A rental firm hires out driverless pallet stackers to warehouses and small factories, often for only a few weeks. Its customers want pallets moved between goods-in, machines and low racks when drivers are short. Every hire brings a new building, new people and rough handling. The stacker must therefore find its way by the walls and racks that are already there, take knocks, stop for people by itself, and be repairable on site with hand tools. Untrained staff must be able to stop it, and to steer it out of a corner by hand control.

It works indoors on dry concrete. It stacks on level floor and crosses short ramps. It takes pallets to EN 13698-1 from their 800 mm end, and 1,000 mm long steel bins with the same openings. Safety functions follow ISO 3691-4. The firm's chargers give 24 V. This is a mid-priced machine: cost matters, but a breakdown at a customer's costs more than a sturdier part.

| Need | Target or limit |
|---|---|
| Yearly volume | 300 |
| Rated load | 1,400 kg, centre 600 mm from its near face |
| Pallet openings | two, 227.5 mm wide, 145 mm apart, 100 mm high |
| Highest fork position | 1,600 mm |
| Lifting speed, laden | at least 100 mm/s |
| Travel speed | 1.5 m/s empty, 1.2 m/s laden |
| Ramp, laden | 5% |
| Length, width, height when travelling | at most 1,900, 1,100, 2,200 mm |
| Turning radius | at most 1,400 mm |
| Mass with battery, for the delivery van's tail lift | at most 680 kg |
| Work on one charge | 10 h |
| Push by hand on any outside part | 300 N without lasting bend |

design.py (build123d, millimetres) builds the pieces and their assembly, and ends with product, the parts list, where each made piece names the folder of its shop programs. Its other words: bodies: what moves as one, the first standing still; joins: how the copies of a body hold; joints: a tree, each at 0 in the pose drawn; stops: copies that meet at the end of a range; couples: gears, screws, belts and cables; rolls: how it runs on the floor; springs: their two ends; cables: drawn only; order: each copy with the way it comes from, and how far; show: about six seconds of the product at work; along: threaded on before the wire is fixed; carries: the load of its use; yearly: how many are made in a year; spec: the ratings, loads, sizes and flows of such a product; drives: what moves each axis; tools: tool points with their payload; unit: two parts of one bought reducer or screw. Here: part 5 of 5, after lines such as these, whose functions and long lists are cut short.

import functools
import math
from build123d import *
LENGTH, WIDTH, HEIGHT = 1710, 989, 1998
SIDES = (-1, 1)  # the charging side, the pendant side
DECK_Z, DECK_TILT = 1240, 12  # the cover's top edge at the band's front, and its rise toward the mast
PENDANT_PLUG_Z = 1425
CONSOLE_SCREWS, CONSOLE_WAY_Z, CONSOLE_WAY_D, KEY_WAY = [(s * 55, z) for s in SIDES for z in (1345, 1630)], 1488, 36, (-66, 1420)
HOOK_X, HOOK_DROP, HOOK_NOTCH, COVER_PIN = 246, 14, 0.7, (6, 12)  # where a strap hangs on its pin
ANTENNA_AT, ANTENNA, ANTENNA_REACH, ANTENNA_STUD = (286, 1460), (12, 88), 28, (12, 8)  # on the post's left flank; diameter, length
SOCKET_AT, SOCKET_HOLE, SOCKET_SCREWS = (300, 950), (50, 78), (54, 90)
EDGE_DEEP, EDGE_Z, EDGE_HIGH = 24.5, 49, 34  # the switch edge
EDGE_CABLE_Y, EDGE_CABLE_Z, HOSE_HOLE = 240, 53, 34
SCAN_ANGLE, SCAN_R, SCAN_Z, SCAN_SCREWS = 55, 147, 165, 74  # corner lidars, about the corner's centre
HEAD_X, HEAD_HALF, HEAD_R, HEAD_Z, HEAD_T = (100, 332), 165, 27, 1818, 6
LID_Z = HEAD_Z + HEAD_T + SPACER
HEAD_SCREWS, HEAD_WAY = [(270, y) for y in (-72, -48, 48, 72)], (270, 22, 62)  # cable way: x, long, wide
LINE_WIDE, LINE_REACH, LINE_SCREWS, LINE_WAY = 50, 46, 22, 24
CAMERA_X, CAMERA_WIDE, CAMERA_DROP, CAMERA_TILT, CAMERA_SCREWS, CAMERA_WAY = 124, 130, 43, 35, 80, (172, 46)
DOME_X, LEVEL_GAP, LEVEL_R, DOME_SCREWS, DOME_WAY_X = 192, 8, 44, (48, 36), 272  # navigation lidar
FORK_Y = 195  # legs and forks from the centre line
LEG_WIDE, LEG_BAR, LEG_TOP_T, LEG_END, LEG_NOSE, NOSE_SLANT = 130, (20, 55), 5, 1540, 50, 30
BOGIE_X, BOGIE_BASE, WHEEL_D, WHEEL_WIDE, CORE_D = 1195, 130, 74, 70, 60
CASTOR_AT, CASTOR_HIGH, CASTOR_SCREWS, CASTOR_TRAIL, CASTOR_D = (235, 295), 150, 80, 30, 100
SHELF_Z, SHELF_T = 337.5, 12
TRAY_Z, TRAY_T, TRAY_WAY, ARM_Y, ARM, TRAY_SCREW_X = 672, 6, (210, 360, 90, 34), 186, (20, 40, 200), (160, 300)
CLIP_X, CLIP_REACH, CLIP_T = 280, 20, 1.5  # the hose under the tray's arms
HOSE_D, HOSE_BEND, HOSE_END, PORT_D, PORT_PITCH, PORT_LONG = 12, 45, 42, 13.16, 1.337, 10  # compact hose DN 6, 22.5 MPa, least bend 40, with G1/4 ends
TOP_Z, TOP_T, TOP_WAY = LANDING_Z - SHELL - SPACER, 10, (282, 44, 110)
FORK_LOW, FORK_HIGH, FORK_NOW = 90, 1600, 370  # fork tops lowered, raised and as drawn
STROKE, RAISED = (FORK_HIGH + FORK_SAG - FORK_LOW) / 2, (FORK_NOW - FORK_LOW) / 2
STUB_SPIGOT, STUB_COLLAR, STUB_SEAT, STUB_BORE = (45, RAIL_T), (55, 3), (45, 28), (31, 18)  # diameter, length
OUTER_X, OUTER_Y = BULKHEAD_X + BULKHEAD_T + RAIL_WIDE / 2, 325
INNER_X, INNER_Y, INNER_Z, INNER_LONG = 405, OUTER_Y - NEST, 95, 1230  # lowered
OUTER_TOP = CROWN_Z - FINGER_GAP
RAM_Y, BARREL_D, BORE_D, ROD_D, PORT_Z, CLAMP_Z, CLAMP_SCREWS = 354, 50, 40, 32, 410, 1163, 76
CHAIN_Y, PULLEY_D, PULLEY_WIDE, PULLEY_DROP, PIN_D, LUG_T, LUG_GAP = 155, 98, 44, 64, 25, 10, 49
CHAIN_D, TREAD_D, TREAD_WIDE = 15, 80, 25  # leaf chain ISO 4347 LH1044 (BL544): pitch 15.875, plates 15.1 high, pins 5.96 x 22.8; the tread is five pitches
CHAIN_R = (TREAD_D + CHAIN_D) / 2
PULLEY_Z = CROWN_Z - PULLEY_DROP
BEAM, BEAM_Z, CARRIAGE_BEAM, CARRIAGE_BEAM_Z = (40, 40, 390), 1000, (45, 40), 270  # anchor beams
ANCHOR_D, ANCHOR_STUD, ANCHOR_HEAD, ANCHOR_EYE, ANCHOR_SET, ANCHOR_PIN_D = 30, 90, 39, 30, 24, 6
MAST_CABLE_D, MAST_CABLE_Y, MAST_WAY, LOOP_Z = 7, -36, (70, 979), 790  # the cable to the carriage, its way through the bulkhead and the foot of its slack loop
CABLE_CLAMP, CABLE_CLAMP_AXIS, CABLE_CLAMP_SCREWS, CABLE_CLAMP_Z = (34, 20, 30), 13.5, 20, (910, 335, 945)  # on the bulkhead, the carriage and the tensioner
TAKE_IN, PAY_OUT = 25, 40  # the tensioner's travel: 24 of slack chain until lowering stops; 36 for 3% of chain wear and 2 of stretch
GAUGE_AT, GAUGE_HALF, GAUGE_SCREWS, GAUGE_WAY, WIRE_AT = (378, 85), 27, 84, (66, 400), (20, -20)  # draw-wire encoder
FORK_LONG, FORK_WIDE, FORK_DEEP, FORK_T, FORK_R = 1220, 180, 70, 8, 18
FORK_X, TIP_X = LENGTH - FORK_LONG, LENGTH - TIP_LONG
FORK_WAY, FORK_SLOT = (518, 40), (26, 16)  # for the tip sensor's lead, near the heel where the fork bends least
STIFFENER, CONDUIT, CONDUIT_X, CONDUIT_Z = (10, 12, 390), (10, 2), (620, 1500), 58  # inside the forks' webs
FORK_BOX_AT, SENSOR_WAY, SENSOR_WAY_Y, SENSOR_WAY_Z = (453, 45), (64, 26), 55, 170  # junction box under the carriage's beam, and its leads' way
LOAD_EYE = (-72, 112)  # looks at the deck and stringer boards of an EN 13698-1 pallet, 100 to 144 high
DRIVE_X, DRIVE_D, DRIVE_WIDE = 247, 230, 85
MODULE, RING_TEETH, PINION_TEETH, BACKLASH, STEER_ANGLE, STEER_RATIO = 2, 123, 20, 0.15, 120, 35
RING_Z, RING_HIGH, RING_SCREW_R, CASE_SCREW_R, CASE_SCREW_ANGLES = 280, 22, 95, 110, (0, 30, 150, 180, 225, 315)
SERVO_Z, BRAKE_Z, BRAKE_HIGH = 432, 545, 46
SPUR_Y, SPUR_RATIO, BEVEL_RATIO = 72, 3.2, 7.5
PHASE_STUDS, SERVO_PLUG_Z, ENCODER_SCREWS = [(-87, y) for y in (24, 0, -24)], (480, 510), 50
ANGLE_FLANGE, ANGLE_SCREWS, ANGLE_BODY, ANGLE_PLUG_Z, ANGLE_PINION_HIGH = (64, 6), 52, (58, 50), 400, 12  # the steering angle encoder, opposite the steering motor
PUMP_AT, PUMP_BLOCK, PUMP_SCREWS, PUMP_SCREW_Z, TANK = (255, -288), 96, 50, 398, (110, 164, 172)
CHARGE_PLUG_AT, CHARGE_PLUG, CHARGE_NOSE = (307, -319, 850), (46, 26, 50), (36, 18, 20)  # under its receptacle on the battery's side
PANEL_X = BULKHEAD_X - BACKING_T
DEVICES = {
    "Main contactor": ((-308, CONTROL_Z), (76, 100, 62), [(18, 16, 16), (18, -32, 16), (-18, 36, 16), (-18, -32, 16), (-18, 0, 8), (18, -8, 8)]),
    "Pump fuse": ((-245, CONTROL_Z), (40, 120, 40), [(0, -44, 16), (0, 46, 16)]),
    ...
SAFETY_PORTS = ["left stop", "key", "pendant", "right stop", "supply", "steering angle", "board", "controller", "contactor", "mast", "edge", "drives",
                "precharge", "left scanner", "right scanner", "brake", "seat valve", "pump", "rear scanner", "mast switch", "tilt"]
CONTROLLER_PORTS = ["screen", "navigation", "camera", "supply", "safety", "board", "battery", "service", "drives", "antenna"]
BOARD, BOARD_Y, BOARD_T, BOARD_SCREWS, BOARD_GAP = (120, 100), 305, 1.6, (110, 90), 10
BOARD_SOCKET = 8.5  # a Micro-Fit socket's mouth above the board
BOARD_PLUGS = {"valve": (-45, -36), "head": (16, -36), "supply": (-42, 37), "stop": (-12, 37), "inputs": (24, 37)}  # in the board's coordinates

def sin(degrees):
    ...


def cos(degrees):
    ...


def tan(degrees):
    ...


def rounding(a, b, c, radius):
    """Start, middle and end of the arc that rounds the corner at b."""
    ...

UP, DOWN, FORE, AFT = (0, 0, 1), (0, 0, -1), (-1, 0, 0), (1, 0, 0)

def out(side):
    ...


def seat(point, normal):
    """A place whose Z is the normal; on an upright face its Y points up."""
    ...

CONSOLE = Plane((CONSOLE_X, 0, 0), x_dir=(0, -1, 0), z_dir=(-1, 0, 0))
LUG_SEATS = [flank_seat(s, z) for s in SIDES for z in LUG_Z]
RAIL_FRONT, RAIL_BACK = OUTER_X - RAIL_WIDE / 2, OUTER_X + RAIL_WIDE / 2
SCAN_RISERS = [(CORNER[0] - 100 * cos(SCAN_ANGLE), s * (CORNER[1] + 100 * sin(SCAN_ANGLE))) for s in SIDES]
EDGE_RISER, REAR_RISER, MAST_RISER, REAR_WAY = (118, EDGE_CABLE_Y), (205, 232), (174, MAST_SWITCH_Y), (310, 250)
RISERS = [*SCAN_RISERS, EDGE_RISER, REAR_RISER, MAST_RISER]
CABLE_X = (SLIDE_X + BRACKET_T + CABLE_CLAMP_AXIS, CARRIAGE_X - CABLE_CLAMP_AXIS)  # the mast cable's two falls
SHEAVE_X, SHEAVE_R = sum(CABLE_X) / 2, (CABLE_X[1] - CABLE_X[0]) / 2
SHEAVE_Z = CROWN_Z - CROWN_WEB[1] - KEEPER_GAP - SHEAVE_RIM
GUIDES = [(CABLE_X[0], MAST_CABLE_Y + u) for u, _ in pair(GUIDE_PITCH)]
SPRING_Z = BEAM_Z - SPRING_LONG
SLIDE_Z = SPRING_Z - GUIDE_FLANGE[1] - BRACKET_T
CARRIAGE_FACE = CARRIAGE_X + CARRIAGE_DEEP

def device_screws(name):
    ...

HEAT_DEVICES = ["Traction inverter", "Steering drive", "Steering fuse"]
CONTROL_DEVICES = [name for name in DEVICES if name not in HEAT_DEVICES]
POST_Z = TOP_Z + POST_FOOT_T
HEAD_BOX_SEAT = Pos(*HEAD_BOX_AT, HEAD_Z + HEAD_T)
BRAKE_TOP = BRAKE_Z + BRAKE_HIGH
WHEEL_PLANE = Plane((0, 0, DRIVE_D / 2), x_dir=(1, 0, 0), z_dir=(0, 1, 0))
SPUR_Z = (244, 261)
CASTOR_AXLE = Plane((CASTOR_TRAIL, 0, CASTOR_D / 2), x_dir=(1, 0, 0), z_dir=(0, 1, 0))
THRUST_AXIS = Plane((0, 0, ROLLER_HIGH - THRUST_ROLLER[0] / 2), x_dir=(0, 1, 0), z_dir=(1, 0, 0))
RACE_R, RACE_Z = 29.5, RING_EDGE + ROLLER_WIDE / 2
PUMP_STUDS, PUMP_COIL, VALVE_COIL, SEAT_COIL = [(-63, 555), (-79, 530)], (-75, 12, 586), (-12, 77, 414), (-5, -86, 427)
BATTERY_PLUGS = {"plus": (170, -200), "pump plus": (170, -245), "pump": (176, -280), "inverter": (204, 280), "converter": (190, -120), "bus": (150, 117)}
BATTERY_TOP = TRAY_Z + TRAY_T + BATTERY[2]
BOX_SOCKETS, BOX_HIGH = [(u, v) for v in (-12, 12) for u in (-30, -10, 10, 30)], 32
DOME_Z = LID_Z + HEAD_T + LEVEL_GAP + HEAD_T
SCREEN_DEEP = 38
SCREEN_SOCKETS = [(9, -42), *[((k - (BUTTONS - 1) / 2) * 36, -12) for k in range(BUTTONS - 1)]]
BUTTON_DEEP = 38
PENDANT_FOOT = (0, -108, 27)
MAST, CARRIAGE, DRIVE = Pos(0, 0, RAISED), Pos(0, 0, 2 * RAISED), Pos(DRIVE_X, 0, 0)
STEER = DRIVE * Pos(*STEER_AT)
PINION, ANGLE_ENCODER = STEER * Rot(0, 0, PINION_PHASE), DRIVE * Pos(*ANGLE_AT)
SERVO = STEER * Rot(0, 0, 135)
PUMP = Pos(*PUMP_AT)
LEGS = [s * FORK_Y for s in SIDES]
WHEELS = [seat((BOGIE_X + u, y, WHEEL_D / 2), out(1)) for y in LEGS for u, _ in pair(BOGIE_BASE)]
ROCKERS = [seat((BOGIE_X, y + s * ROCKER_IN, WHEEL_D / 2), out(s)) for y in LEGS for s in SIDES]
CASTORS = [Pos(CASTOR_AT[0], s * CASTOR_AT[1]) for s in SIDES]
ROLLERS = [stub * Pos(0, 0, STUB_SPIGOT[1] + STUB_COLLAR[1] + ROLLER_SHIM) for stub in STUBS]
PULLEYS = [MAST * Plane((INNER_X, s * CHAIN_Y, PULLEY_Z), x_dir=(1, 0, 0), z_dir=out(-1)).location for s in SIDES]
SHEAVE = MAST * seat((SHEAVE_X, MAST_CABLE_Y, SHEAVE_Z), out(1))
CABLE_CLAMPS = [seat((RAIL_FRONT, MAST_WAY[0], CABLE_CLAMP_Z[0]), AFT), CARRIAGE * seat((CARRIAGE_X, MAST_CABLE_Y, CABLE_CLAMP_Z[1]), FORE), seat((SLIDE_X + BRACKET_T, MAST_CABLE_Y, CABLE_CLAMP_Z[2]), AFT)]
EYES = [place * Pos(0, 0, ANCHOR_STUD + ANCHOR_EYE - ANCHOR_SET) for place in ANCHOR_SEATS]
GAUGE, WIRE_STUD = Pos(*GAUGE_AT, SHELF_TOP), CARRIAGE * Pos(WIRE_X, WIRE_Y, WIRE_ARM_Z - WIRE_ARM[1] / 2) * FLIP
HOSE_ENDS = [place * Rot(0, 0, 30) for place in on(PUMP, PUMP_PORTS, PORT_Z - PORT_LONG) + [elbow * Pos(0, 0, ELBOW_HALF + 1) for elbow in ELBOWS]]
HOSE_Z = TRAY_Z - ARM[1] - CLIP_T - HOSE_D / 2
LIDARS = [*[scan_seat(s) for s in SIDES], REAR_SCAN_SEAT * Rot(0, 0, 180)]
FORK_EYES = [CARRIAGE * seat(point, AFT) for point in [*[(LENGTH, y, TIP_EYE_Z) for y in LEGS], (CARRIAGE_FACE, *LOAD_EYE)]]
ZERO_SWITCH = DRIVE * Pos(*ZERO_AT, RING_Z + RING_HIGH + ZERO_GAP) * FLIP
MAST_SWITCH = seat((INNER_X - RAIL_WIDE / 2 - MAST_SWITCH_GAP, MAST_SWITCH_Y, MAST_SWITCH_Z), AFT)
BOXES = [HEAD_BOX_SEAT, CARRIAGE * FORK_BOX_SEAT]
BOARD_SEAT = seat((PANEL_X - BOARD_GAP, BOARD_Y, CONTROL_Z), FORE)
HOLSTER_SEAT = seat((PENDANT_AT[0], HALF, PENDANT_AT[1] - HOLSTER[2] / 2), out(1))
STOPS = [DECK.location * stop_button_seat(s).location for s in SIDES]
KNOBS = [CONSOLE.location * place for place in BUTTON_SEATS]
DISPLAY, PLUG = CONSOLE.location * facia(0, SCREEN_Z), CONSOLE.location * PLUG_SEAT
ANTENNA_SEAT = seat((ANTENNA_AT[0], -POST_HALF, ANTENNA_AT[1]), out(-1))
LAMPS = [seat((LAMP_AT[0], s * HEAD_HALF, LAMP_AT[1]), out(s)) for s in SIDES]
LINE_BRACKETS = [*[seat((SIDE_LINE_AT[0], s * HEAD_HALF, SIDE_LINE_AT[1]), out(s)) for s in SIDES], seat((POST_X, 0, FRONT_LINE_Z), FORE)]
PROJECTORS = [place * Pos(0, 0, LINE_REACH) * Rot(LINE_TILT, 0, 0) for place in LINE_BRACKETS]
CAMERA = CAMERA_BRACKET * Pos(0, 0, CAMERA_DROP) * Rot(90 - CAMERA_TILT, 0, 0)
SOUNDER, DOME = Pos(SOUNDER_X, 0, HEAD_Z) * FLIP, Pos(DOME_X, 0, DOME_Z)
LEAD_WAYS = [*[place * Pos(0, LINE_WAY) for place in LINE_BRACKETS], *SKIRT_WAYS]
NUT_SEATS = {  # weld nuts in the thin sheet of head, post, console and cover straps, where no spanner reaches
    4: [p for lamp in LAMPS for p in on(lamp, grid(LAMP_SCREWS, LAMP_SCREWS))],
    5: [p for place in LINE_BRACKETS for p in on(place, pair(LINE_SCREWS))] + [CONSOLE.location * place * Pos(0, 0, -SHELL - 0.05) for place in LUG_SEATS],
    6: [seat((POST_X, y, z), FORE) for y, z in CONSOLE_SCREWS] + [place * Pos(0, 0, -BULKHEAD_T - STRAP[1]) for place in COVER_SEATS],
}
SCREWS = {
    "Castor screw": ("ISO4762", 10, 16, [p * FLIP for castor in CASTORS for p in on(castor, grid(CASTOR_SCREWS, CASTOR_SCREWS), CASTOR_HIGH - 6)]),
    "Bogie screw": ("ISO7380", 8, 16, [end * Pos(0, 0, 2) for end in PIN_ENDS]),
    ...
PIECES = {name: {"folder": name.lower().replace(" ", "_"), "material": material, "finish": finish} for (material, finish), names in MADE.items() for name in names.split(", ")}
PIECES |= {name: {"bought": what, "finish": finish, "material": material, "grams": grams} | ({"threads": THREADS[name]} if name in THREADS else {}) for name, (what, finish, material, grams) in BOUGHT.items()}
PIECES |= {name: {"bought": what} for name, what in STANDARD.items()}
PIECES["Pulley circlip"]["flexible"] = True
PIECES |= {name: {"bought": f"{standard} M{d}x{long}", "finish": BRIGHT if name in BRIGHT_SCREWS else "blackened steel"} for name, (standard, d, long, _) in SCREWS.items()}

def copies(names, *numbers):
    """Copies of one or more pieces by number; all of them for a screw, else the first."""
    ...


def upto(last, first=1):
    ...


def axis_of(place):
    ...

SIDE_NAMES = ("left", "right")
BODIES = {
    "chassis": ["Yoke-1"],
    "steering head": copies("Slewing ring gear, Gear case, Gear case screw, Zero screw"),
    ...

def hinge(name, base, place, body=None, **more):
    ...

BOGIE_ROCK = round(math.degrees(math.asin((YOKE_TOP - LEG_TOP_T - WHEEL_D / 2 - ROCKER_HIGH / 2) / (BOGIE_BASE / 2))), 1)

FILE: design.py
JOINTS = [
    hinge("steering", "chassis", DRIVE * Pos(0, 0, RING_Z + RING_HIGH / 2), "steering head", range=[-90, 90]),
    hinge("traction", "steering head", DRIVE * WHEEL_PLANE.location, "drive wheel"),
    hinge("bevel shaft", "steering head", DRIVE * Pos(0, SPUR_Y, SPUR_Z[0])),
    hinge("traction rotor", "steering head", DRIVE * Pos(0, 0, RING_Z)),
    hinge("steering pinion", "chassis", STEER * Pos(0, 0, SHELF_Z)),
    hinge("steering rotor", "chassis", STEER * Pos(0, 0, SERVO_Z)),
    hinge("angle pinion", "chassis", ANGLE_ENCODER * Pos(0, 0, SHELF_Z)),
    {"name": "lift", "type": "slide", "on": "chassis", "moves": "inner mast", "at": [OUTER_X, 0, OUTER_TOP], "axis": UP, "range": [-RAISED, STROKE - RAISED]},
    {"name": "forks", "type": "slide", "on": "inner mast", "moves": "carriage", "at": [INNER_X, 0, FORK_NOW], "axis": UP, "range": [-RAISED, STROKE - RAISED]},
    hinge("sheave", "inner mast", SHEAVE),
    # The mast cable holds the tensioner up against its springs
    {"name": "tensioner", "type": "slide", "on": "chassis", "moves": "tensioner", "at": [CABLE_X[0], MAST_CABLE_Y, SLIDE_Z], "axis": UP, "range": [-TAKE_IN, PAY_OUT], "holds_by": "load"},
]
for k, side in enumerate(SIDE_NAMES, 1):
    BODIES[f"{side} bogie"] = copies("Rocker, Rocker bush, Wheel axle", 2 * k - 1, 2 * k) + copies("Wheel bearing inner", *upto(4 * k, 4 * k - 3))
    BODIES[f"{side} castor"], BODIES[f"{side} castor wheel"] = copies("Castor fork", k), copies("Castor wheel", k)
    BODIES[f"{side} pulley"] = copies("Chain pulley", k) + copies("Pulley bearing outer", 2 * k - 1, 2 * k)
    JOINTS += [hinge(f"{side} bogie", "chassis", seat((BOGIE_X, LEGS[k - 1], WHEEL_D / 2), out(1)), range=[-BOGIE_ROCK, BOGIE_ROCK], holds_by="load"),
               hinge(f"{side} castor", "chassis", CASTORS[k - 1] * Pos(0, 0, CASTOR_HIGH - 15)),
               hinge(f"{side} castor wheel", f"{side} castor", CASTORS[k - 1] * CASTOR_AXLE.location),
               hinge(f"{side} pulley", "inner mast", PULLEYS[k - 1])]
for k, wheel in enumerate(WHEELS, 1):
    BODIES[f"load wheel {k}"] = copies("Wheel core, Load tyre", k) + copies("Wheel bearing outer", 2 * k - 1, 2 * k)
    JOINTS.append(hinge(f"load wheel {k}", f"{SIDE_NAMES[k > 2]} bogie", wheel))
for k, roller in enumerate(ROLLERS, 1):
    BODIES[f"roller {k}"], BODIES[f"thrust roller {k}"], base = copies("Roller ring", k), copies("Thrust roller", k), "carriage" if k > 4 else "inner mast"
    JOINTS += [hinge(f"roller {k}", base, roller * Pos(0, 0, RACE_Z)), hinge(f"thrust roller {k}", base, roller * THRUST_AXIS.location)]


def join(kind, first, second):
    """Each of the first copies to the one of the second that stands in the same share of its list."""
    return [[copy, second[k * len(second) // len(first)], kind] for k, copy in enumerate(first)]


def two(names):
    return copies(names, 1, 2)


JOINS = [
    # MAG fillet welds on chassis, mast and carriage; TIG on sheet of 3 mm and less; projection welds on nuts
    # Legs, with their soles, and outer rails are bevelled by hand and welded through to the yoke, flush beside the barrels; bevels and beads aren't drawn
    *join("weld", copies("Leg bar", *upto(4)) + two("Leg sole, Leg top, Bay wall, Side plate, Outer rail"), ["Yoke-1"]),
    *join("weld", copies("Leg bar", *upto(4)), two("Leg nose")), *join("weld", copies("Leg bar", *upto(4)), two("Leg top")), *join("weld", copies("Leg bar", *upto(4)), two("Leg sole")),
    *join("weld", two("Bay wall"), two("Front tie")), *join("weld", two("Bay wall") + ["Drive shelf-1"], ["Rear tie-1"]), *join("weld", two("Bay wall"), two("Castor plate")), *join("weld", two("Side plate"), two("Castor plate")),
    *join("weld", two("Bay wall, Side plate, Outer rail") + ["Bulkhead-1"], ["Drive shelf-1"]), *join("weld", two("Ear"), two("Outer rail")),
    *join("weld", two("Outer rail, Tray arm") + copies("Anchor beam, Top shelf") + copies("Cover lug", 2, 3, 5, 6), ["Bulkhead-1"]),
    *join("weld", copies("Cover lug", 1, 4), two("Side plate")), *join("weld", copies("Panel tab", *upto(6)), two("Outer rail")),
    ["Switch lug-1", "Bay wall-2", "weld"], *join("weld", two("Band lug"), ["Bulkhead-1"]), *join("weld", two("Band stay"), ["Top shelf-1"]),
    *join("weld", copies("Left inner rail, Right inner rail, Crown web") + copies("Pulley lug", *upto(4)), ["Crown-1"]), *join("weld", copies("Pulley lug", 1, 4) + ["Sheave lug-1"], ["Crown web-1"]),
    # Each stub's groove is filled all round, 8 deep and flush with its plate; the weld metal isn't drawn
    *join("weld", copies("Stub axle", *upto(8)), copies("Left inner rail, Right inner rail") + two("Roller cheek")),
    *join("weld", two("Roller cheek, Carriage rib, Fork") + copies("Carriage beam, Carriage rim, Wire arm"), ["Carriage back-1"]),
    *join("weld", two("Fork, Carriage rib") + ["Carriage rim-1"], ["Carriage front-1"]), *join("weld", two("Carriage rib"), two("Fork")),
    *join("weld", copies("Fork stiffener", *upto(4)), two("Fork")), *join("weld", two("Fork conduit"), two("Fork")), *join("weld", two("Bin stop lid"), two("Bin stop")),
    *join("weld", two("Tip plate"), two("Fork")), *join("weld", two("Tip rim"), two("Fork")), *join("weld", two("Tip rim"), two("Tip plate")),
    *join("weld", two("Vent hood"), copies("Left panel, Right panel")), *join("weld", two("Visor, Guard fin"), ["Skirt-1"]),
    *join("weld", two("Lidar plate"), two("Visor")), *join("weld", two("Lidar plate"), two("Guard fin")),
    *join("weld", ["Bumper rim-1"] + copies("Bumper block", *upto(4)), ["Bumper ledge-1"]),
    *join("weld", copies("Post foot, Post back, Post cap"), ["Post-1"]), *join("weld", copies("Console lug", *upto(4)), ["Console back-1"]),
    *join("weld", copies("Head wall, Head back"), ["Head floor-1"]), ["Head back-1", "Head wall-1", "weld"],
    *join("weld", copies("Weld nut M4", *upto(8)) + copies("Weld nut M5", *upto(4)), ["Head wall-1"]), *join("weld", copies("Weld nut M5", 5, 6) + copies("Weld nut M6", *upto(4)), ["Post-1"]),
    *join("weld", copies("Weld nut M5", *upto(10, 7)), copies("Console lug", *upto(4))), *join("weld", copies("Weld nut M6", *upto(10, 5)), copies("Cover strap", *upto(6))),
    *join("press", two("Plate dowel"), ["Drive plate-1"]), *join("press", copies("Cover pin", *upto(4)), copies("Cover lug", 1, 3, 4, 6)), ["Charging plug-1", "Battery-1", "press"],
    *join("press", two("Keeper pin"), ["Sheave lug-1"]), *join("press", two("Tensioner bush"), ["Tensioner slide-1"]),
    *join("snap", two("Pulley circlip"), two("Pulley pin")),
    *join("press", copies("Roller hub", *upto(8)), copies("Stub axle", *upto(8))), *join("press", copies("Rocker bush", *upto(4)), copies("Rocker", *upto(4))),
    *[[f"Wheel axle-{a + k}", f"Rocker-{b + k}", "press"] for k in (0, 2) for a in (1, 2) for b in (1, 2)],
    *join("press", copies("Wheel bearing inner", *upto(8)), copies("Wheel axle", *upto(4))), *join("press", copies("Wheel bearing outer", *upto(8)), copies("Wheel core", *upto(4))),
    *join("press", copies("Pulley bearing outer", *upto(4)), two("Chain pulley")),
    *join("overmould", copies("Load tyre", *upto(4)), copies("Wheel core", *upto(4))), *join("glue", copies("Cover strap", *upto(6)), ["Front cover-1"]),
    ["Pendant-1", "Holster-1", "rests"],
]


# ---- Cables and hoses ----
def tip(place, *point):
    return tuple((place * Pos(*point)).position)


def socket(name, number):
    (y, z), (_, _, deep), sockets = DEVICES[name]
    return PANEL_X - deep - 8, y + sockets[number][0], z + sockets[number][1]


def safety(name):
    return socket("Safety relay", SAFETY_PORTS.index(name))


def controller(name):
    return socket("Controller", CONTROLLER_PORTS.index(name))


def board_plug(name):
    return tip(BOARD_SEAT, *BOARD_PLUGS[name], BOARD_T + BOARD_SOCKET)


def battery_plug(name):
    return *BATTERY_PLUGS[name], BATTERY_TOP + 10


def way(d, start, *moves, body="chassis", bend=0):
    """Points and directions along straight runs with bends of over three diameters; a move is a point, or a dict of the coordinates that change."""
    points = [Vector(start)]
    for move in moves:
        points.append(Vector(*[move.get(a, v) for a, v in zip("xyz", points[-1])]) if isinstance(move, dict) else Vector(move))
    marks = [(points[0], points[1] - points[0])]
    for a, b, c in zip(points, points[1:], points[2:]):
        if (b - a).get_angle(c - b) > 4:
            first, middle, last = rounding(a, b, c, max(bend, 3.05 * d))
            marks += [(first, b - a), (middle, (b - a).normalized() + (c - b).normalized()), (last, c - b)]
    marks.append((points[-1], points[-1] - points[-2]))
    return [[body, [round(v, 2) for v in at], [round(v, 4) for v in heading.normalized()]] for at, heading in marks]


def cable(d, start, *moves, finish="black rubber", **more):
    return {"d": d, "finish": finish, "through": way(d, start, *moves, **more)}


def into(point, lane):
    """The last two moves to a socket on an electrical plate, from a lane at that x."""
    return (lane, *point[1:]), point


def link(d, first, second, lane, **more):
    return cable(d, first, dict(x=lane), *into(second, lane), **more)


def riser(d, start, lead_in, at, end, **more):
    """From the drive bay up through the battery tray at (x, y) to a socket."""
    return cable(d, start, *lead_in, (*at, end[2]), *into(end, at[0]), **more)


def up_post(start, y):
    return start, dict(x=start[0] - 26), dict(z=TOP_Z - TOP_T - 19), dict(x=HEAD_WAY[0], y=y)


def head_lead(number, start, *moves):
    end = tip(HEAD_BOX_SEAT, *BOX_SOCKETS[number], BOX_HIGH)
    return cable(4, start, *moves, dict(x=end[0], y=end[1]), end)


def chain(side):
    """Leaf chain LH1044, 66.7 kN against 7.5 kN at the rated load, from the chassis over the pulley to the carriage."""
    ends = [tip(eye, 0, 0, ANCHOR_HEAD - ANCHOR_EYE) for eye in EYES[(side + 1) // 2::2]]
    wrap = [["inner mast", [INNER_X - CHAIN_R * cos(a), side * CHAIN_Y, PULLEY_Z + RAISED + CHAIN_R * sin(a)], [sin(a), 0, cos(a)]] for a in range(0, 181, 30)]
    return {"d": CHAIN_D, "finish": "blackened steel", "through": [["chassis", ends[0], UP], *wrap, ["carriage", ends[1], DOWN]]}


def fork_port(number):
    return tip(BOXES[1], *BOX_SOCKETS[number], BOX_HIGH)


def mast_cable():
    """From the bulkhead's clamp in a slack loop to the tensioner, and from there over the sheave to the carriage: what the chains lengthen or slacken goes into the loop."""
    end, low, port = fork_port(4), SENSOR_WAY_Z + 2 * RAISED, safety("mast")
    in_clamp = lambda k, up: tip(CABLE_CLAMPS[k], 0, up, CABLE_CLAMP_AXIS)
    fixed = way(MAST_CABLE_D, port, dict(x=162), (162, *MAST_WAY), dict(x=RAIL_FRONT + 28), in_clamp(0, CABLE_CLAMP[1]), in_clamp(0, 0))
    loop = way(MAST_CABLE_D, in_clamp(0, -CABLE_CLAMP[1]), dict(z=LOOP_Z), dict(x=CABLE_X[0], y=MAST_CABLE_Y), dict(z=SLIDE_Z), bend=SHEAVE_R)[:-1]
    floating = way(MAST_CABLE_D, (CABLE_X[0], MAST_CABLE_Y, SLIDE_Z), in_clamp(2, CABLE_CLAMP[1]), body="tensioner")
    wrap = [["inner mast", [SHEAVE_X - SHEAVE_R * cos(a), MAST_CABLE_Y, SHEAVE_Z + RAISED + SHEAVE_R * sin(a)], [sin(a), 0, cos(a)]] for a in range(0, 181, 30)]
    moving = way(MAST_CABLE_D, in_clamp(1, CABLE_CLAMP[1]), dict(z=low), (*end[:2], low), end, body="carriage")
    return {"d": MAST_CABLE_D, "finish": "black rubber", "through": fixed + loop + floating + wrap + moving}


def fork_lead(number, lane, *moves):
    """From a port under the box, through the carriage's back plate."""
    return cable(5, fork_port(number), dict(z=SENSOR_WAY_Z + 2 * RAISED), dict(x=lane), *moves, body="carriage")


def tip_lead(side):
    inner, end = FORK_Y - FORK_WIDE / 2, tip(FORK_EYES[side > 0], 0, 0, -48)
    down_to_slot = [dict(y=17 - inner), dict(z=FORK_WAY[1] + 2 * RAISED)] if side < 0 else [dict(y=inner - 17, z=FORK_WAY[1] + 2 * RAISED)]
    along_trough = [dict(x=524, y=side * (inner + FORK_T + 4)), dict(x=550), dict(x=CONDUIT_X[0] - 15, z=CONDUIT_Z + CONDUIT[1] + 2.7 + 2 * RAISED), dict(x=LEG_END - 8)]
    return fork_lead(6 + (side > 0), 508, *down_to_slot, *along_trough, (TIP_X + 90, *end[1:]), end)


def charging_lead(d, offset, finish):
    """It hangs in a loop, so that the left panel can be drawn off before the plug is pulled."""
    x, y, z = CHARGE_PLUG_AT
    return cable(d, (x + offset, y - 68, SOCKET_AT[1] + 1 - SOCKET_HOLE[1] / 2), dict(z=TRAY_Z + 43), dict(y=y), dict(z=z - CHARGE_PLUG[2]), finish=finish)


def hose(side, *moves):
    start, end = (tip(place, 0, 0, HOSE_END) for place in HOSE_ENDS[side > 0::2])
    return cable(HOSE_D, start, *moves, dict(x=end[0], y=end[1]), end, bend=HOSE_BEND)


def scan_lead(side):
    return tip(LIDARS[side > 0], 0, 0, 0), (*SCAN_RISERS[side > 0], SCAN_Z), dict(z=TRAY_Z - 27)


def key_lead():
    key, end = KNOBS[-1], safety("key")
    through_post = [(226, *KEY_WAY), dict(x=HEAD_WAY[0]), dict(z=KEY_WAY[1] - 40), dict(y=-42, z=POST_Z + 40), dict(z=TOP_Z - TOP_T - 25)]
    return cable(3, tip(key, 0, 0, -BUTTON_DEEP), tip(key, 0, 0, -BUTTON_DEEP - 26), *through_post, dict(x=232, y=end[1]), *into(end, 232))


def pendant_cord():
    foot = tip(HOLSTER_SEAT, *PENDANT_FOOT)
    run = [(tip(PLUG, 0, 0, 40), axis_of(PLUG)), ((178, 292, 1378), (-1, 1, -1.1)), ((112, 344, 1280), (-0.5, 0.3, -1)), ((90, 368, 1110), (0, 0.1, -1)), ((112, 404, 860), (0.2, 0.1, -1)), ((190, 430, 665), (0.8, 0.05, -1)), ((280, foot[1], 625), AFT), (foot, UP)]
    return {"d": 8, "finish": "black rubber", "through": [["chassis", list(at), list(Vector(heading).normalized())] for at, heading in run]}


RED, BLUE, ORANGE, GREEN, YELLOW = "red rubber", "blue rubber", "orange rubber", "green rubber", "yellow rubber"
# Rails
#   Traction, 24 V, 101 A and 195 peak: battery, 125 A fuse, the contactor's first pole, traction inverter (80 A, 150 peak), and back, in 25 mm2.
#   Steering, 24 V, 21 A and 45 peak: from the inverter's terminals through its own 30 A fuses to the steering drive, in 2 x 4 mm2.
#   Pump, 24 V 130 A: the battery's second plus post, 150 A fuse, the contactor's second pole, the pump's start contactor, and back, in 35 mm2.
#   Precharge, 2.5 A: from the 125 A fuse through relay and resistor round the first pole; the safety relay closes it 1 s before the contactor.
#   Control, 24 V 10 A: 15 A fuse, isolated converter, which the key turns on through the safety relay's supply lead, then controller, safety relay and output board.
#   Charging, 80 A: side socket, plug, the battery's BMS, which makes the pins live only while the pilot contact is closed. No rail touches the frame.
# Drives: the inverter feeds the traction motor's three phases and reads its encoder; the steering drive feeds the servo and reads its encoder and the zero switch.
#   Both, the BMS and the height encoder are on the controller's CAN bus. The height is read at the carriage: forks that stand still while the valve is open mean slack chains, and lowering stops.
# Stop circuit, ISO 3691-4: the three scanners' OSSD pairs, the fork tip sensors, the switch edge, and the stop buttons on deck and pendant end on the safety relay.
#   It reads the wheel's speed from the safety encoder through the inverter, the lock from the angle encoder on the slewing ring, the floor's slope from the tilt sensor, and the mast switch; none of them passes the controller.
#   It allows 1.5 m/s within 5 degrees of lock, 1.2 within 15, 0.6 within 45 and 0.3 beyond; 1.2 at most while the load sensor sees a load; 0.3 forks first or raised.
#   Where the floor slopes more than 1 degree it allows 0.3 m/s with the forks down, and neither driving nor the pump with them raised; lowering stays free.
#   The mast switch is on only while the inner rail's foot stands before it, so a lost signal means raised. The controller stops if it disagrees with the draw wire, or the two steering encoders differ.
#   Laden, a curve gives 0.4 m/s2 at most against 1.6 that tip the truck at travel height, and 0.05 against 0.77 at full height.
#   The measured speed picks the scanners' field, and the lock bends it along the swept path. Each field holds for the rated load going down 5%, whatever the load sensor says:
#   from 0.3, 0.6, 1.2 and 1.5 m/s that stop takes 0.13, 0.38, 1.27 and 1.92 m with the response, within fields of 0.4, 0.7, 1.7 and 2.4.
#   A stop first drops pump and valves and commands the inverter's ramp. On the level that is 2.3 m/s2 empty, 0.79 m from 1.5 m/s, and 1.2 m/s2 laden, 0.84 m from 1.2 m/s.
#   At standstill, after 1.5 s, or at once if the ramp isn't kept, it drops the brake, both drives' torque-off inputs and the contactor, whose mirror contact it checks before each start.
#   With the key at manual, the pendant's enabling switch mutes edge and scanners at 0.3 m/s, to back away from an obstacle.
#   Brake, seat valve and pump contactor each hang on a tested two-pole output of their own, with fast release.
# Output board: the proportional valve, on the rail that the safety relay switches; through the head's junction box, each lamp's two colours, the projectors and the sounder.
#   No two of its Micro-Fit plugs are alike: supply 2 ways, stop 3, valve 4, head 7, inputs 9.
# Controller inputs, with their supply in the same cable: navigation lidar, camera, screen with its buttons; pendant, key and load sensor by way of the safety relay.
# Oil, 12.4 MPa at the rated load and 8.7 l/min: tank, pump, check valve, a hose, banjo and adapter to each cylinder, and back through seat valve and proportional valve in series.
#   The compensator holds the lowering speed whatever the load; opened while the pump runs, the valve bleeds the lift down to a creep. Relief at 16 MPa, set with the left panel off.
# The hoses stand among the cables, and the ties that bundle the looms every 200 mm aren't drawn
CABLES = [
    chain(-1), chain(1), mast_cable(), tip_lead(-1), tip_lead(1), pendant_cord(), key_lead(),
    fork_lead(5, 497, dict(y=LOAD_EYE[0]), dict(z=LOAD_EYE[1] + 2 * RAISED), tip(FORK_EYES[2], 0, 0, -48)),
    {"d": 1, "finish": "steel", "through": [["chassis", tip(GAUGE, *WIRE_AT, 80), UP], ["carriage", tip(WIRE_STUD, 0, 0, 16), UP]]},
    hose(-1, dict(z=520)), hose(1, dict(z=456), (CLIP_X + CLIP_REACH, -238, HOSE_Z), dict(y=215)),
    # Traction, pump and charging rails
    *[cable(d, battery_plug(post), *into(socket(fuse, 0), BATTERY_PLUGS[post][0]), finish=RED) for d, post, fuse in ((11, "plus", "Main fuse"), (12, "pump plus", "Pump fuse"))],
    link(11, socket("Main fuse", 1), socket("Main contactor", 0), 215, finish=RED), link(12, socket("Pump fuse", 1), socket("Main contactor", 2), 215, finish=RED),
    cable(12, socket("Main contactor", 3), dict(x=192), dict(y=-366, z=1005), dict(z=PUMP_STUDS[0][1]), dict(y=PUMP_AT[1] - 36), finish=RED),
    cable(12, battery_plug("pump"), dict(z=1020), dict(y=-366), dict(z=PUMP_STUDS[1][1]), dict(y=PUMP_AT[1] - 36)),
    cable(11, socket("Main contactor", 1), dict(x=220), dict(y=-236, z=1000), dict(y=368), dict(z=socket("Traction inverter", 3)[2]), *into(socket("Traction inverter", 3), 220), finish=RED),
    cable(11, battery_plug("inverter"), dict(z=1020), dict(y=368), dict(z=socket("Traction inverter", 4)[2]), *into(socket("Traction inverter", 4), 204)),
    link(4, socket("Main fuse", 3), socket("Precharge relay", 0), 260, finish=RED), link(4, socket("Precharge relay", 1), socket("Main contactor", 5), 236, finish=RED),
    *[cable(9, tip(DRIVE, *stud, 498), dict(z=socket("Traction inverter", k)[2]), *into(socket("Traction inverter", k), DRIVE_X + stud[0]), finish=ORANGE) for k, stud in enumerate(PHASE_STUDS)],
    link(8, socket("Traction inverter", 8), socket("Steering fuse", 0), 232, finish=RED), link(8, socket("Steering fuse", 1), socket("Steering drive", 3), 250, finish=RED),
    *[cable(d, tip(SERVO, 41, 0, z), tip(SERVO, 56, 0, z), dict(y=socket("Steering drive", k)[1]), *into(socket("Steering drive", k), tip(SERVO, 56, 0, z)[0]), finish=colour) for k, (d, z, colour) in enumerate(zip((7, 5), SERVO_PLUG_Z, (ORANGE, GREEN)))],
    charging_lead(11, -11, "black rubber"), charging_lead(11, 11, RED), charging_lead(4, 0, BLUE),
    # Control rail
    link(6, socket("Main fuse", 2), socket("Converter", 0), 250, finish=RED),
    cable(6, battery_plug("converter"), *into(socket("Converter", 1), BATTERY_PLUGS["converter"][0])),
    link(6, socket("Converter", 2), controller("supply"), 205), link(6, socket("Converter", 3), board_plug("supply"), 148), link(6, socket("Converter", 4), safety("supply"), 228),
    # Feedback and bus
    cable(5, tip(DRIVE, 0, 27, BRAKE_TOP + 11), dict(y=66), dict(x=212), dict(y=socket("Traction inverter", 5)[1]), *into(socket("Traction inverter", 5), 212), finish=GREEN),
    cable(4, tip(ZERO_SWITCH, 0, 0, -48), dict(z=socket("Steering drive", 4)[2]), dict(x=118), *into(socket("Steering drive", 4), 118)),
    link(5, socket("Traction inverter", 7), socket("Steering drive", 2), 240, finish=BLUE),
    riser(5, socket("Traction inverter", 6), [dict(x=236), dict(y=352)], (236, 352), controller("drives"), finish=BLUE),
    cable(5, battery_plug("bus"), *into(controller("battery"), BATTERY_PLUGS["bus"][0]), finish=BLUE),
    cable(5, (GAUGE_AT[0] - GAUGE_HALF, *GAUGE_WAY), dict(x=310), dict(x=256, y=100), *into(socket("Steering drive", 5), 256), finish=BLUE),
    link(6, controller("board"), board_plug("inputs"), 240),
    # Output board
    cable(5, tip(PUMP, *VALVE_COIL), dict(z=TRAY_Z - 27), dict(y=-352), dict(z=992), dict(y=board_plug("valve")[1]), *into(board_plug("valve"), PUMP_AT[0] + VALVE_COIL[0])),
    cable(6, board_plug("head"), dict(x=228), dict(z=TOP_Z - TOP_T - 12), dict(y=-21), dict(x=HEAD_WAY[0]), dict(z=1890), tip(HEAD_BOX_SEAT, *BOX_SOCKETS[7], 64), tip(HEAD_BOX_SEAT, *BOX_SOCKETS[7], BOX_HIGH)),
    head_lead(3, tip(LAMPS[0], 0, 0, 0), dict(y=-135)), head_lead(6, tip(LAMPS[1], 0, 0, 0), dict(y=120), dict(x=200, y=60)),
    *[head_lead(number, tip(PROJECTORS[k], 0, 0, -28), tip(LINE_BRACKETS[k], 0, LINE_WAY, LINE_REACH - LINE_WAY), tip(LINE_BRACKETS[k], 0, LINE_WAY, -30)) for k, number in ((0, 0), (1, 4))],
    head_lead(2, tip(PROJECTORS[2], 0, 0, -28), tip(LINE_BRACKETS[2], 0, LINE_WAY, LINE_REACH - LINE_WAY), dict(x=263), dict(y=-10, z=1790), dict(z=1906)),
    head_lead(5, tip(SOUNDER, 0, 0, 0), dict(z=1885)),
    # Stop circuit: inputs
    *[cable(5, tip(place, 0, 0, -BUTTON_DEEP), tip(place, 0, 0, -75), dict(x=178, z=1180), dict(y=port[1]), *into(port, 178), finish=YELLOW) for place, port in zip(STOPS, (safety("left stop"), safety("right stop")))],
    riser(5, (EDGE_DEEP, EDGE_CABLE_Y, EDGE_CABLE_Z), [dict(x=EDGE_RISER[0]), dict(z=600), dict(x=184, y=368)], (184, 368), safety("edge"), finish=YELLOW),
    cable(5, *scan_lead(-1), dict(x=207, y=-350), dict(z=1000), dict(y=safety("left scanner")[1]), *into(safety("left scanner"), 207), finish=YELLOW),
    riser(5, scan_lead(1)[0], [*scan_lead(1)[1:], dict(x=184, y=350)], (184, 350), safety("right scanner"), finish=YELLOW),
    riser(5, tip(LIDARS[2], 0, 0, 0), [dict(x=391), dict(y=150), dict(z=REAR_WAY[1]), dict(x=REAR_WAY[0]), dict(y=REAR_RISER[1]), dict(x=REAR_RISER[0]), dict(z=385), dict(x=194, y=352, z=470)], (194, 352), safety("rear scanner"), finish=YELLOW),
    cable(5, tip(MAST_SWITCH, 0, 0, -48), dict(x=MAST_RISER[0]), dict(z=385), dict(y=360, z=470), dict(z=1014), dict(y=170), dict(x=206, y=120), *into(safety("mast switch"), 206), finish=YELLOW),
    cable(5, tip(ANGLE_ENCODER, 0, 0, ANGLE_PLUG_Z), dict(z=560), dict(y=-215), dict(z=650), dict(x=219, y=-300), dict(y=-351), dict(z=984), dict(y=-60), dict(x=228, y=11), dict(z=1085),
          *into(safety("steering angle"), 228), finish=YELLOW),
    cable(5, *up_post(safety("pendant"), -9), dict(z=CONSOLE_WAY_Z), dict(x=214), dict(z=PENDANT_PLUG_Z), tip(PLUG, 0, 0, -50), tip(PLUG, 0, 0, -18)),
    link(5, safety("controller"), controller("safety"), 214, finish=BLUE),
    link(5, socket("Tilt sensor", 0), safety("tilt"), 232, finish=YELLOW),
    # Stop circuit: outputs
    link(5, safety("contactor"), socket("Main contactor", 4), 198, finish=YELLOW), link(4, safety("precharge"), socket("Precharge relay", 2), 230, finish=YELLOW), link(5, safety("board"), board_plug("stop"), 160, finish=YELLOW),
    riser(6, socket("Traction inverter", 9), [dict(x=234), dict(y=368), dict(z=700), dict(x=212, y=352, z=780)], (212, 352), safety("drives"), finish=YELLOW),
    link(5, socket("Traction inverter", 10), socket("Steering drive", 6), 240, finish=YELLOW),
    riser(5, tip(DRIVE, 0, 68, BRAKE_Z + 23), [dict(y=98), dict(z=610), dict(x=226, y=354)], (226, 354), safety("brake"), finish=YELLOW),
    cable(5, tip(PUMP, *SEAT_COIL), dict(z=540), dict(x=232, y=-368, z=620), dict(z=1008), dict(y=safety("seat valve")[1]), *into(safety("seat valve"), 232), finish=YELLOW),
    cable(5, tip(PUMP, *PUMP_COIL), dict(z=TRAY_Z - 36), dict(x=232), dict(y=-352), dict(z=984), dict(y=safety("pump")[1]), *into(safety("pump"), 232), finish=YELLOW),
    # Navigation lidar, camera, console and antenna
    cable(3, controller("antenna"), dict(x=250), dict(z=1172), dict(x=ANTENNA_AT[0], y=-30), dict(z=ANTENNA_AT[1]), tip(ANTENNA_SEAT, 0, 0, -ANTENNA_STUD[1])),
    cable(5, *up_post(controller("screen"), 0), dict(z=CONSOLE_WAY_Z), tip(DISPLAY, *SCREEN_SOCKETS[0], -SCREEN_DEEP), finish=GREEN),
    cable(5, *up_post(controller("navigation"), 9), dict(z=HEAD_Z), (DOME_WAY_X, 0, LID_Z - 20), dict(z=DOME_Z + 11), tip(DOME, 42, 0, 11)),
    cable(5, *up_post(controller("camera"), 21), dict(z=1862), (*CAMERA_WAY, 1862), dict(z=HEAD_Z - CAMERA_DROP + (CAMERA_WAY[0] - CAMERA_X) * tan(CAMERA_TILT)), tip(CAMERA, CAMERA_WAY[1], 0, -30)),
    *[cable(3, tip(knob, 0, 0, -BUTTON_DEEP), tip(knob, 0, 0, -BUTTON_DEEP - 32), tip(DISPLAY, *at, -SCREEN_DEEP - 26), tip(DISPLAY, *at, -SCREEN_DEEP)) for knob, at in zip(KNOBS, SCREEN_SOCKETS[1:])],
]


# ---- Order of assembly ----
def put(names, way=None, travel=60):
    names = copies(names) if isinstance(names, str) else names
    return {"put": names} | ({"from": list(way), "travel": travel} if way else {})


def both_sides(name, outward=1, travel=60, count=1):
    return [put(copies(name, *upto(count * k, count * (k - 1) + 1)), out(s * outward), travel) for k, s in enumerate(SIDES, 1)]


def drive_in(name, *numbers, travel=None):
    """One step for each direction that these screws come from."""
    _, _, long, places = SCREWS[name]
    ways = {}
    for k in numbers or upto(len(places)):
        ways.setdefault(tuple(axis_of(places[k - 1])), []).append(k)
    return [put(copies(name, *some), way, travel or long + 2) for way, some in ways.items()]


def group(name, *steps):
    return {"group": name, "steps": list(steps)}


def back(way):
    return [-v for v in way]


def load_wheel(k):
    return group(f"wheel {k}", put(copies("Wheel core", k)), put(copies("Load tyre", k), out(1), 70), put(copies("Wheel axle", k), out(1), 90),
                 *[put(copies("Wheel bearing inner, Wheel bearing outer", 2 * k - (s < 0)), out(s), 30) for s in SIDES])


def bogie(k):
    first, second = 2 * k - 1, 2 * k
    return [load_wheel(first), load_wheel(second),
            *[group(f"rocker {n}", put(copies("Rocker", n)), put(copies("Rocker bush", n), axis_of(ROCKERS[n - 1]), 12)) for n in (first, second)],
            group(f"bogie {k}", put([f"@rocker {first}"]), put([f"@wheel {first}"], out(1), 20), put([f"@wheel {second}"], out(1), 20), put([f"@rocker {second}"], out(1), 20))]


def pulley(k):
    return group(f"pulley {k}", put(copies("Chain pulley", k)), *[put(copies("Pulley bearing inner, Pulley bearing outer", 2 * k - (s < 0)), out(-s), 25) for s in SIDES])


def hang_pulley(k):
    side = SIDES[k - 1]
    return [put([f"@pulley {k}"], DOWN, 100), put(copies("Pulley shim", 2 * k - 1, 2 * k), DOWN, 70), put(copies("Pulley pin", k), out(-side), 74), put(copies("Pulley circlip", k), out(side), 6)]


def anchor(k):
    return group(f"anchor {k}", put(copies("Chain anchor", k)), put(copies("Anchor pin", k), out(1), 45), put(copies("Anchor pin nut", k), out(-1), 12), put(copies("Anchor lock nut", k), DOWN, 85))


def rollers(first):
    return [put(copies(names, k), axis_of(ROLLERS[k - 1]), 32) for k in upto(first + 3, first) for names in ("Roller shim", "Roller hub, Roller ring, Thrust roller")]

def weld_nuts(d, *numbers):
    return [put(copies(f"Weld nut M{d}", k), back(axis_of(NUT_SEATS[d][k - 1])), 10) for k in numbers]


def stubs(first):
    return [put(copies("Stub axle", first + k, first + k + 1), out(s), STUB_SPIGOT[1] + 3) for k, s in zip((0, 2), SIDES)]


def panel_part(names, nut, place):
    return [put(names, axis_of(place), 45), put(nut, back(axis_of(place)), 40)]


CONTROL_SCREW_COUNT = sum(len(device_screws(name)) for name in CONTROL_DEVICES)
ORDER = [
    # Chassis weldment; it is hoisted by the ears' eyes, and stands on trestles until its wheels are in
    put("Yoke"), put(copies("Leg bar", *upto(4)), AFT), put(two("Leg sole"), UP), put(two("Leg nose"), AFT), put(two("Leg top"), UP), put(two("Outer rail"), UP), put(two("Ear"), AFT), *both_sides("Panel tab", count=3),
    put(two("Bay wall"), UP), put("Switch lug", FORE), put(two("Front tie"), FORE), *both_sides("Castor plate"), *both_sides("Side plate"), put(copies("Cover lug", 1, 4), FORE, 130), put("Drive shelf", FORE, 330), put("Bulkhead", FORE, 260),
    put("Rear tie", AFT), put("Anchor beam", AFT, 140), put(two("Tray arm"), FORE), put("Top shelf", FORE), put(copies("Cover lug", 2, 3, 5, 6), FORE),
    put(two("Band lug"), FORE), put(two("Band stay"), UP), *both_sides("Cover pin", travel=14, count=2),
    # Wheels
    *bogie(1), *bogie(2), put(["@bogie 1"], DOWN, 90), put(["@bogie 2"], DOWN, 90), *both_sides("Bogie pin", travel=135), *both_sides("Bogie washer", -1, 10), *drive_in("Bogie screw"),
    *[put(copies("Castor top, Castor fork, Castor wheel", k), DOWN, 150) for k in (1, 2)], *drive_in("Castor screw", travel=160),
    put(copies("Lidar", 3), AFT), *drive_in("Lidar screw", 5, 6),
    put(["Plate grommet-3", "Mast grommet-1"], FORE, 12), put(copies("Shelf grommet", *upto(len(RISERS))), UP, 16), put("Wall grommet", out(1), 14),
    # Drive unit
    group("heat plate", put("Heat plate"), put(", ".join(HEAT_DEVICES), FORE), *drive_in("Device screw", *upto(len(SCREWS["Device screw"][3]), CONTROL_SCREW_COUNT + 1))),
    put(["@heat plate"], FORE, 260), *drive_in("Backing screw", *upto(8, 5), travel=260),
    group("reducer", put("Steering reducer, Reducer output, Reducer sun"), put("Pinion key", tuple(Plane(PINION).x_dir), 10), put("Steering pinion", DOWN, 40), put("Pinion washer", DOWN, 10), *drive_in("Pinion screw")),
    group("drive unit", put("Slewing ring inner, Slewing ring gear"), *drive_in("Zero screw"), put("Drive plate", UP, 20), put(two("Plate dowel"), UP, 16), *drive_in("Slewing ring screw"),
          put("Gear case, Input pinion, Bevel shaft, Wheel hub", DOWN, 40), *drive_in("Gear case screw"), put("Wheel centre, Drive tyre", out(-1), 130), *drive_in("Wheel screw"),
          put("Traction motor, Traction rotor", UP, 80), *drive_in("Motor screw"), put("Brake, Brake disc", UP), *drive_in("Brake screw"), put("Traction encoder", UP), *drive_in("Encoder screw"),
          put(["@reducer"], UP, 80), *drive_in("Reducer screw"), put("Steering motor, Steering rotor", UP, 40), *drive_in("Servo screw", travel=170), put("Zero switch", UP, 45), put(["Sensor nut-4"], UP, 20),
          put("Angle encoder, Angle pinion", UP, 60), *drive_in("Angle encoder screw")),
    put(["@drive unit"], DOWN, 620), {"put": copies("Drive plate screw", *upto(5)), "path": [[0, 0, 290], [-200, 0, 0]]}, {"put": copies("Drive plate screw", 6, 7, 8), "path": [[0, 0, 30], [100, 0, 0]]},
    # Lift
    *[put(copies("Cylinder barrel, Cylinder rod", k), UP, 1250) for k in (1, 2)], *drive_in("Barrel screw"), *both_sides("Barrel clamp"), *drive_in("Clamp screw"),
    put(two("Port seal"), FORE, 20), put(two("Port adapter"), FORE, 30),
    put("Cable clamp", AFT, 10), *drive_in("Cable clamp screw", 1, 2), put("Height encoder", AFT, 80), *drive_in("Height encoder screw"),
    group("tensioner", put("Tensioner slide"), put(two("Tensioner bush"), UP, 15), put(two("Tensioner pin"), DOWN, 135), put(two("Tensioner spring"), UP, 100)),
    put(["@tensioner"], DOWN, 15), put(["Cable clamp-3"], AFT, 10), *drive_in("Cable clamp screw", 5, 6),
    *[anchor(k) for k in upto(4)], put(["@anchor 1"], UP, 80), put(["@anchor 2"], UP, 80), put(two("Anchor nut"), DOWN, 30),
    *[group(f"bin stop {k}", put(copies("Bin stop", k)), put(copies("Bin stop lid", k), UP)) for k in (1, 2)],
    group("carriage", put("Carriage back"), put(two("Roller cheek"), FORE), *stubs(5), put("Carriage beam, Wire arm", FORE, 120), put(two("Fork"), AFT), put(copies("Fork stiffener", *upto(4)), DOWN), *both_sides("Fork conduit", travel=30),
          put(two("Carriage rib"), AFT), put(two("Tip plate"), AFT), put(two("Tip rim"), DOWN),
          put("Carriage front", UP, 100), put("Carriage rim", UP, 560), *rollers(5), put(copies("Fork sensor", 1, 2, 3), AFT, 55), {"put": copies("Sensor nut", 1, 2, 3), "path": [[-48, 0, 0], [0, 0, -170]]},
          put("Carriage grommet", FORE, 16), put(["Junction box-2"], DOWN), *drive_in("Box screw", 3, 4), put(["Cable clamp-2"], FORE), *drive_in("Cable clamp screw", 3, 4), put("Wire stud", DOWN, 12),
          put(copies("Bin stop bar", *upto(4)), AFT), *drive_in("Bin bar screw"), put(["@bin stop 1"], AFT, 80), *drive_in("Bin stop screw", *upto(4)), put(["@bin stop 2"], AFT, 80), *drive_in("Bin stop screw", *upto(8, 5)),
          put(["@anchor 3"], UP, 80), put(["@anchor 4"], UP, 80), put(copies("Anchor nut", 3, 4), DOWN, 30)),
    pulley(1), pulley(2),
    group("mast", put("Crown"), put(copies("Pulley lug", *upto(4)), DOWN), put("Crown web", DOWN, 110), put("Sheave lug", DOWN), put("Left inner rail, Right inner rail", DOWN), *stubs(1), *rollers(1),
          put(two("Keeper pin"), out(1), 32), *hang_pulley(1), put("Sheave hub, Cable sheave", DOWN, 120), *drive_in("Sheave screw"), *hang_pulley(2),
          put(["@carriage"], DOWN, 620), put("Foot tie", DOWN), *drive_in("Tie screw")),
    put(["@mast"], UP, 1200), *drive_in("Rod screw"), put("Mast switch", FORE, 15), put(["Sensor nut-5"], FORE, 42),
    # Power and control
    group("power pack", put("Valve block, Pump motor, Oil tank"), put("Pump bracket", FORE), *drive_in("Pump screw"),
          *[{"put": copies("Hose end", k), "path": [[0, 0, 12], [0, s * 60, 0]]} for k, s in enumerate(SIDES, 1)]),
    {"put": ["@power pack"], "path": [[0, 0, 180], [-260, 0, 0]]}, *drive_in("Pump foot screw"),
    *[group(f"banjo {k}", put(copies("Banjo bolt", k)), put(copies("Port seal", k + 4), AFT, 30), put(copies("Hose elbow", k), AFT, 30), put(copies("Port seal", k + 2), AFT, 15)) for k in (1, 2)],
    *[{"put": [f"@banjo {k}"], "path": [[-14, 0, 0], [0, s * 90, 0]]} for k, s in enumerate(SIDES, 1)], put(copies("Hose end", 3, 4), UP, 12),
    group("control plate", put("Control plate"), put(", ".join(CONTROL_DEVICES), FORE), *drive_in("Device screw", *upto(CONTROL_SCREW_COUNT)), put(copies("Board pillar", *upto(6)), FORE, 10), put("Output board", FORE), *drive_in("Board screw")),
    put(["@control plate"], FORE, 260), *drive_in("Backing screw", *upto(4), travel=260),
    put(two("Hose clip"), DOWN, 10), *drive_in("Clip screw"),
    group("tray", put("Battery tray"), put(two("Edge trim"), UP, 12)), put(["@tray"], FORE, 260), *drive_in("Tray screw"), put("Battery", FORE, 260), *drive_in("Battery screw"),
    put("Battery stop", FORE), *drive_in("Battery stop screw"), put("Charging plug", DOWN, 25),
    # Post and covers
    group("post", put("Post"), *weld_nuts(5, 5, 6), *weld_nuts(6, *upto(4)), put("Post cap", UP, 20), put("Post back", AFT), put("Post foot", DOWN)), put(["@post"], UP), *drive_in("Post screw"), put(copies("Pillar", *upto(4)), UP, 10),
    group("left side", put("Left panel"), put(["Vent hood-1"], out(-1)), put(copies("Charging socket") + copies("Socket pin", 1, 2, 3), out(-1)), *drive_in("Socket screw"), put(copies("Socket lock nut", *upto(4)), out(1), 10)),
    group("right side", put("Right panel"), put(["Vent hood-2"], out(1)), put("Holster", out(1)), *drive_in("Holster screw"), put(two("Holster nut"), out(-1), 10)),
    put(["@left side"], out(-1), 100), put(["@right side"], out(1), 100), *drive_in("Panel screw"),
    group("bumper", put("Bumper ledge"), put("Bumper rim", DOWN), put(copies("Bumper block", *upto(4)), DOWN), put("Switch edge", DOWN), *drive_in("Edge screw")),
    group("skirt", put("Skirt"), put(two("Guard fin"), UP, 130), *[put(copies("Lidar plate", k), axis_of(LIDARS[k - 1])) for k in (1, 2)], put(two("Visor"), UP),
          *[put(copies("Grommet", k), back(axis_of(LEAD_WAYS[k - 1])), 10) for k in (4, 5, 6)], put(["@bumper"], DOWN), *drive_in("Bumper screw"),
          *[put(copies("Lidar", k), axis_of(LIDARS[k - 1]), 80) for k in (1, 2)], *drive_in("Lidar screw", *upto(4))),
    put(["@skirt"], FORE, 350), *drive_in("Skirt screw"),
    group("deck", put("Deck"), *[step for k in (1, 2) for step in panel_part(copies("Stop button, Stop mushroom", k), copies("Panel nut", k), STOPS[k - 1])]), put(["@deck"], UP, 600), put(copies("Deck washer", *upto(4)), UP, 10), *drive_in("Deck screw"),
    group("console back", put("Console back"), put(copies("Console lug", *upto(4)), FORE), *weld_nuts(5, *upto(10, 7))), put(["@console back"], FORE, 200), *drive_in("Console back screw"),
    put(["Console grommet-1", "Plate grommet-4"], FORE, 12), put("Antenna", out(-1), 12),
    group("console", put("Console"), put("Screen, Screen glass", axis_of(DISPLAY)), put(copies("Screen washer", *upto(4)), back(axis_of(DISPLAY)), 10), *drive_in("Screen screw"),
          *panel_part(copies("Button", *upto(4)) + ["Key switch-1"], copies("Panel nut", *upto(7, 3)), KNOBS[0]),
          *panel_part("Pendant socket", "Socket nut", PLUG)),
    put(["@console"], FORE, 150), *[put(copies("Console washer", k), axis_of(CONSOLE.location * place), 10) for k, place in enumerate(LUG_SEATS, 1)], *drive_in("Console screw"),
    # Sensor head
    group("head", put("Head floor"), put("Head wall", UP), *weld_nuts(4, *upto(8)), *weld_nuts(5, *upto(4)), put("Head back", UP, 110), put(copies("Pillar", *upto(8, 5)), UP, 10), put(["Junction box-1"], UP, 110), *drive_in("Box screw", 1, 2),
          put("Sounder", DOWN), *drive_in("Sounder screw"), put(["Plate grommet-1"], DOWN, 12), put("Camera bracket", DOWN), *both_sides("Grommet", travel=10), *both_sides("Projector bracket"), *drive_in("Bracket screw", 1, 2, 3, 4, 7, 8),
          put("Camera", DOWN, 80), *both_sides("Projector, Projector lens", travel=80), *drive_in("Swivel screw", 1, 2, 3, 4, 7, 8), *both_sides("Lamp, Lamp lens"), *drive_in("Lamp screw")),
    put(["Grommet-3"], FORE, 10), put(copies("Projector bracket", 3), FORE), *drive_in("Bracket screw", 5, 6), put(copies("Projector, Projector lens", 3), FORE, 80), *drive_in("Swivel screw", 5, 6),
    put(["@head"], UP, 120), *drive_in("Head screw"), put("Head lid", UP), *drive_in("Lid screw"), put(["Plate grommet-2"], UP, 12),
    group("navigation lidar", put("Levelling plate"), put("Navigation lidar, Lidar dome", UP), *drive_in("Navigation lidar screw")),
    put(copies("Levelling sleeve", 1, 2, 3), UP, 20), put(["@navigation lidar"], UP), *drive_in("Levelling screw"),
    # The cover goes on last and comes off first: ten screws, off its four pins, down the deck's slope until it is clear, and forward
    *[group(f"strap {k}", put(copies("Cover strap", k)), *weld_nuts(6, k + 4)) for k in upto(6)],
    group("cover", put("Front cover"), *[put([f"@strap {k}"], out(1 if k < 4 else -1), 40) for k in upto(6)]),
    {"put": ["@cover"], "path": [[0, 0, HOOK_NOTCH + 0.15], [-128, 0, -128 * tan(DECK_TILT)], [-200, 0, 0]]}, *drive_in("Cover screw"), *drive_in("Band screw"),
    put("Pendant", UP, 130),
]

PAYLOAD, LOAD_CENTRE = 1400, 600
TRACTION_RATIO, STEERING_RATIO = SPUR_RATIO * BEVEL_RATIO, RING_TEETH / PINION_TEETH * STEER_RATIO
PUMP_WATTS, PUMP_FLOW, RELIEF = 2200, 8.7, 16  # W, l/min under load, MPa
PUMP_EFFICIENCY, SEAL_EFFICIENCY = 0.85, 0.97
LIFT_AREA = 2 * math.pi * BORE_D ** 2 / 4  # both cylinders
LIFT_SPEED = PUMP_FLOW * 1e6 / 60 / LIFT_AREA  # laden, 115 mm/s at the forks; empty, the pump's motor runs up and gives them 170
LIFT_RATED, LIFT_PEAK = 1000 * PUMP_WATTS * PUMP_EFFICIENCY * SEAL_EFFICIENCY / LIFT_SPEED, RELIEF * LIFT_AREA * SEAL_EFFICIENCY

product = {
    "name": "Driverless pallet stacker, 1,400 kg",
    "yearly": 300,
    "pieces": PIECES,
    "bodies": BODIES,
    "joins": JOINS,
    "joints": JOINTS,
    "stops": [{"joint": "lift", "at": at, "between": ["Cylinder rod-1", "Cylinder barrel-1"]} for at in (-RAISED, STROKE - RAISED)]
    + [{"joint": "tensioner", "at": -TAKE_IN, "between": ["Tensioner bush-1", "Tensioner pin-1"]}, {"joint": "tensioner", "at": PAY_OUT, "between": ["Tensioner slide-1", "Anchor beam-1"]}]
    + [{"joint": f"{side} bogie", "at": s * BOGIE_ROCK, "between": [f"Rocker-{2 * k}", f"Leg top-{k}"]} for k, side in enumerate(SIDE_NAMES, 1) for s in SIDES],
    "couples": [
        {"follows": "steering pinion", "drive": "steering", "ratio": -RING_TEETH / PINION_TEETH, "between": ["Steering pinion-1", "Slewing ring gear-1"]},
        {"follows": "angle pinion", "drive": "steering", "ratio": -RING_TEETH / PINION_TEETH, "between": ["Angle pinion-1", "Slewing ring gear-1"]},
        {"follows": "steering rotor", "drive": "steering pinion", "ratio": STEER_RATIO, "between": ["Reducer sun-1", "Reducer output-1"], "unit": True},
        {"follows": "bevel shaft", "drive": "traction", "ratio": BEVEL_RATIO, "between": ["Bevel shaft-1", "Wheel hub-1"], "unit": True},
        {"follows": "traction rotor", "drive": "bevel shaft", "ratio": -SPUR_RATIO, "between": ["Input pinion-1", "Bevel shaft-1"], "unit": True},
        {"follows": "forks", "drive": "lift", "ratio": 1, "cable": True},  # the chains double the mast's travel; pulleys, sheave and rollers turn freely, uncoupled
    ],
    "springs": [{"copy": f"Tensioner spring-{k}", "from": ["chassis", [*at, BEAM_Z]], "to": ["tensioner", [*at, SPRING_Z]]} for k, at in enumerate(GUIDES, 1)],
    "rolls": {"along": AFT, "driven_by": "traction",
              "wheels": [["traction", "Drive tyre-1"], *[[f"{side} castor wheel", f"Castor wheel-{k}"] for k, side in enumerate(SIDE_NAMES, 1)], *[[f"load wheel {k}", f"Load tyre-{k}"] for k in upto(4)]]},
    "drives": [
        {"joint": "traction", "by": ["Traction motor-1", "Traction rotor-1"], "rated": round(4.8 * TRACTION_RATIO * 0.92), "peak": 300, "speed": 750, "brake": True, "with": "steering"},
        {"joint": "steering", "by": ["Steering motor-1", "Steering rotor-1"], "rated": round(1.27 * STEERING_RATIO * 0.85), "peak": 460, "speed": 84},
        {"joint": "lift", "by": ["Cylinder barrel-1", "Cylinder rod-1"], "rated": round(LIFT_RATED, -2), "peak": round(LIFT_PEAK, -2), "speed": round(LIFT_SPEED), "brake": True},
    ],
    "tools": [{"on": "Fork-1", "at": [CARRIAGE_FACE + LOAD_CENTRE, 0, FORK_NOW], "payload_kg": PAYLOAD}],
    "carries": [{"on": two("Fork"), "newtons": round(PAYLOAD * 9.81)}],
    "cables": CABLES,
    "order": ORDER,
    "show": [
        {"move": {"lift": -RAISED}, "seconds": 0.7},
        {"move": {"traction": 360}, "seconds": 1.2},
        {"move": {"lift": 0}, "seconds": 0.6},
        {"move": {"traction": 0}, "seconds": 1.2},
        {"move": {"steering": 90}, "seconds": 0.6},
        {"move": {"steering": 0, "lift": STROKE - RAISED}, "seconds": 1.6},
        {"move": {"lift": 0}, "seconds": 1.1},
    ],
    "spec": {"size": [LENGTH, WIDTH, HEIGHT], "grams": 680000, "volts": 24, "run_hours": 10,
             "flows": [{"of": "oil", "bar": 160, "in": tip(end, 0, 0, HOSE_END - 2), "out": [OUTER_X, s * RAM_Y, PORT_Z], "bore": 4} for s, end in zip(SIDES, HOSE_ENDS[2:])]},
}
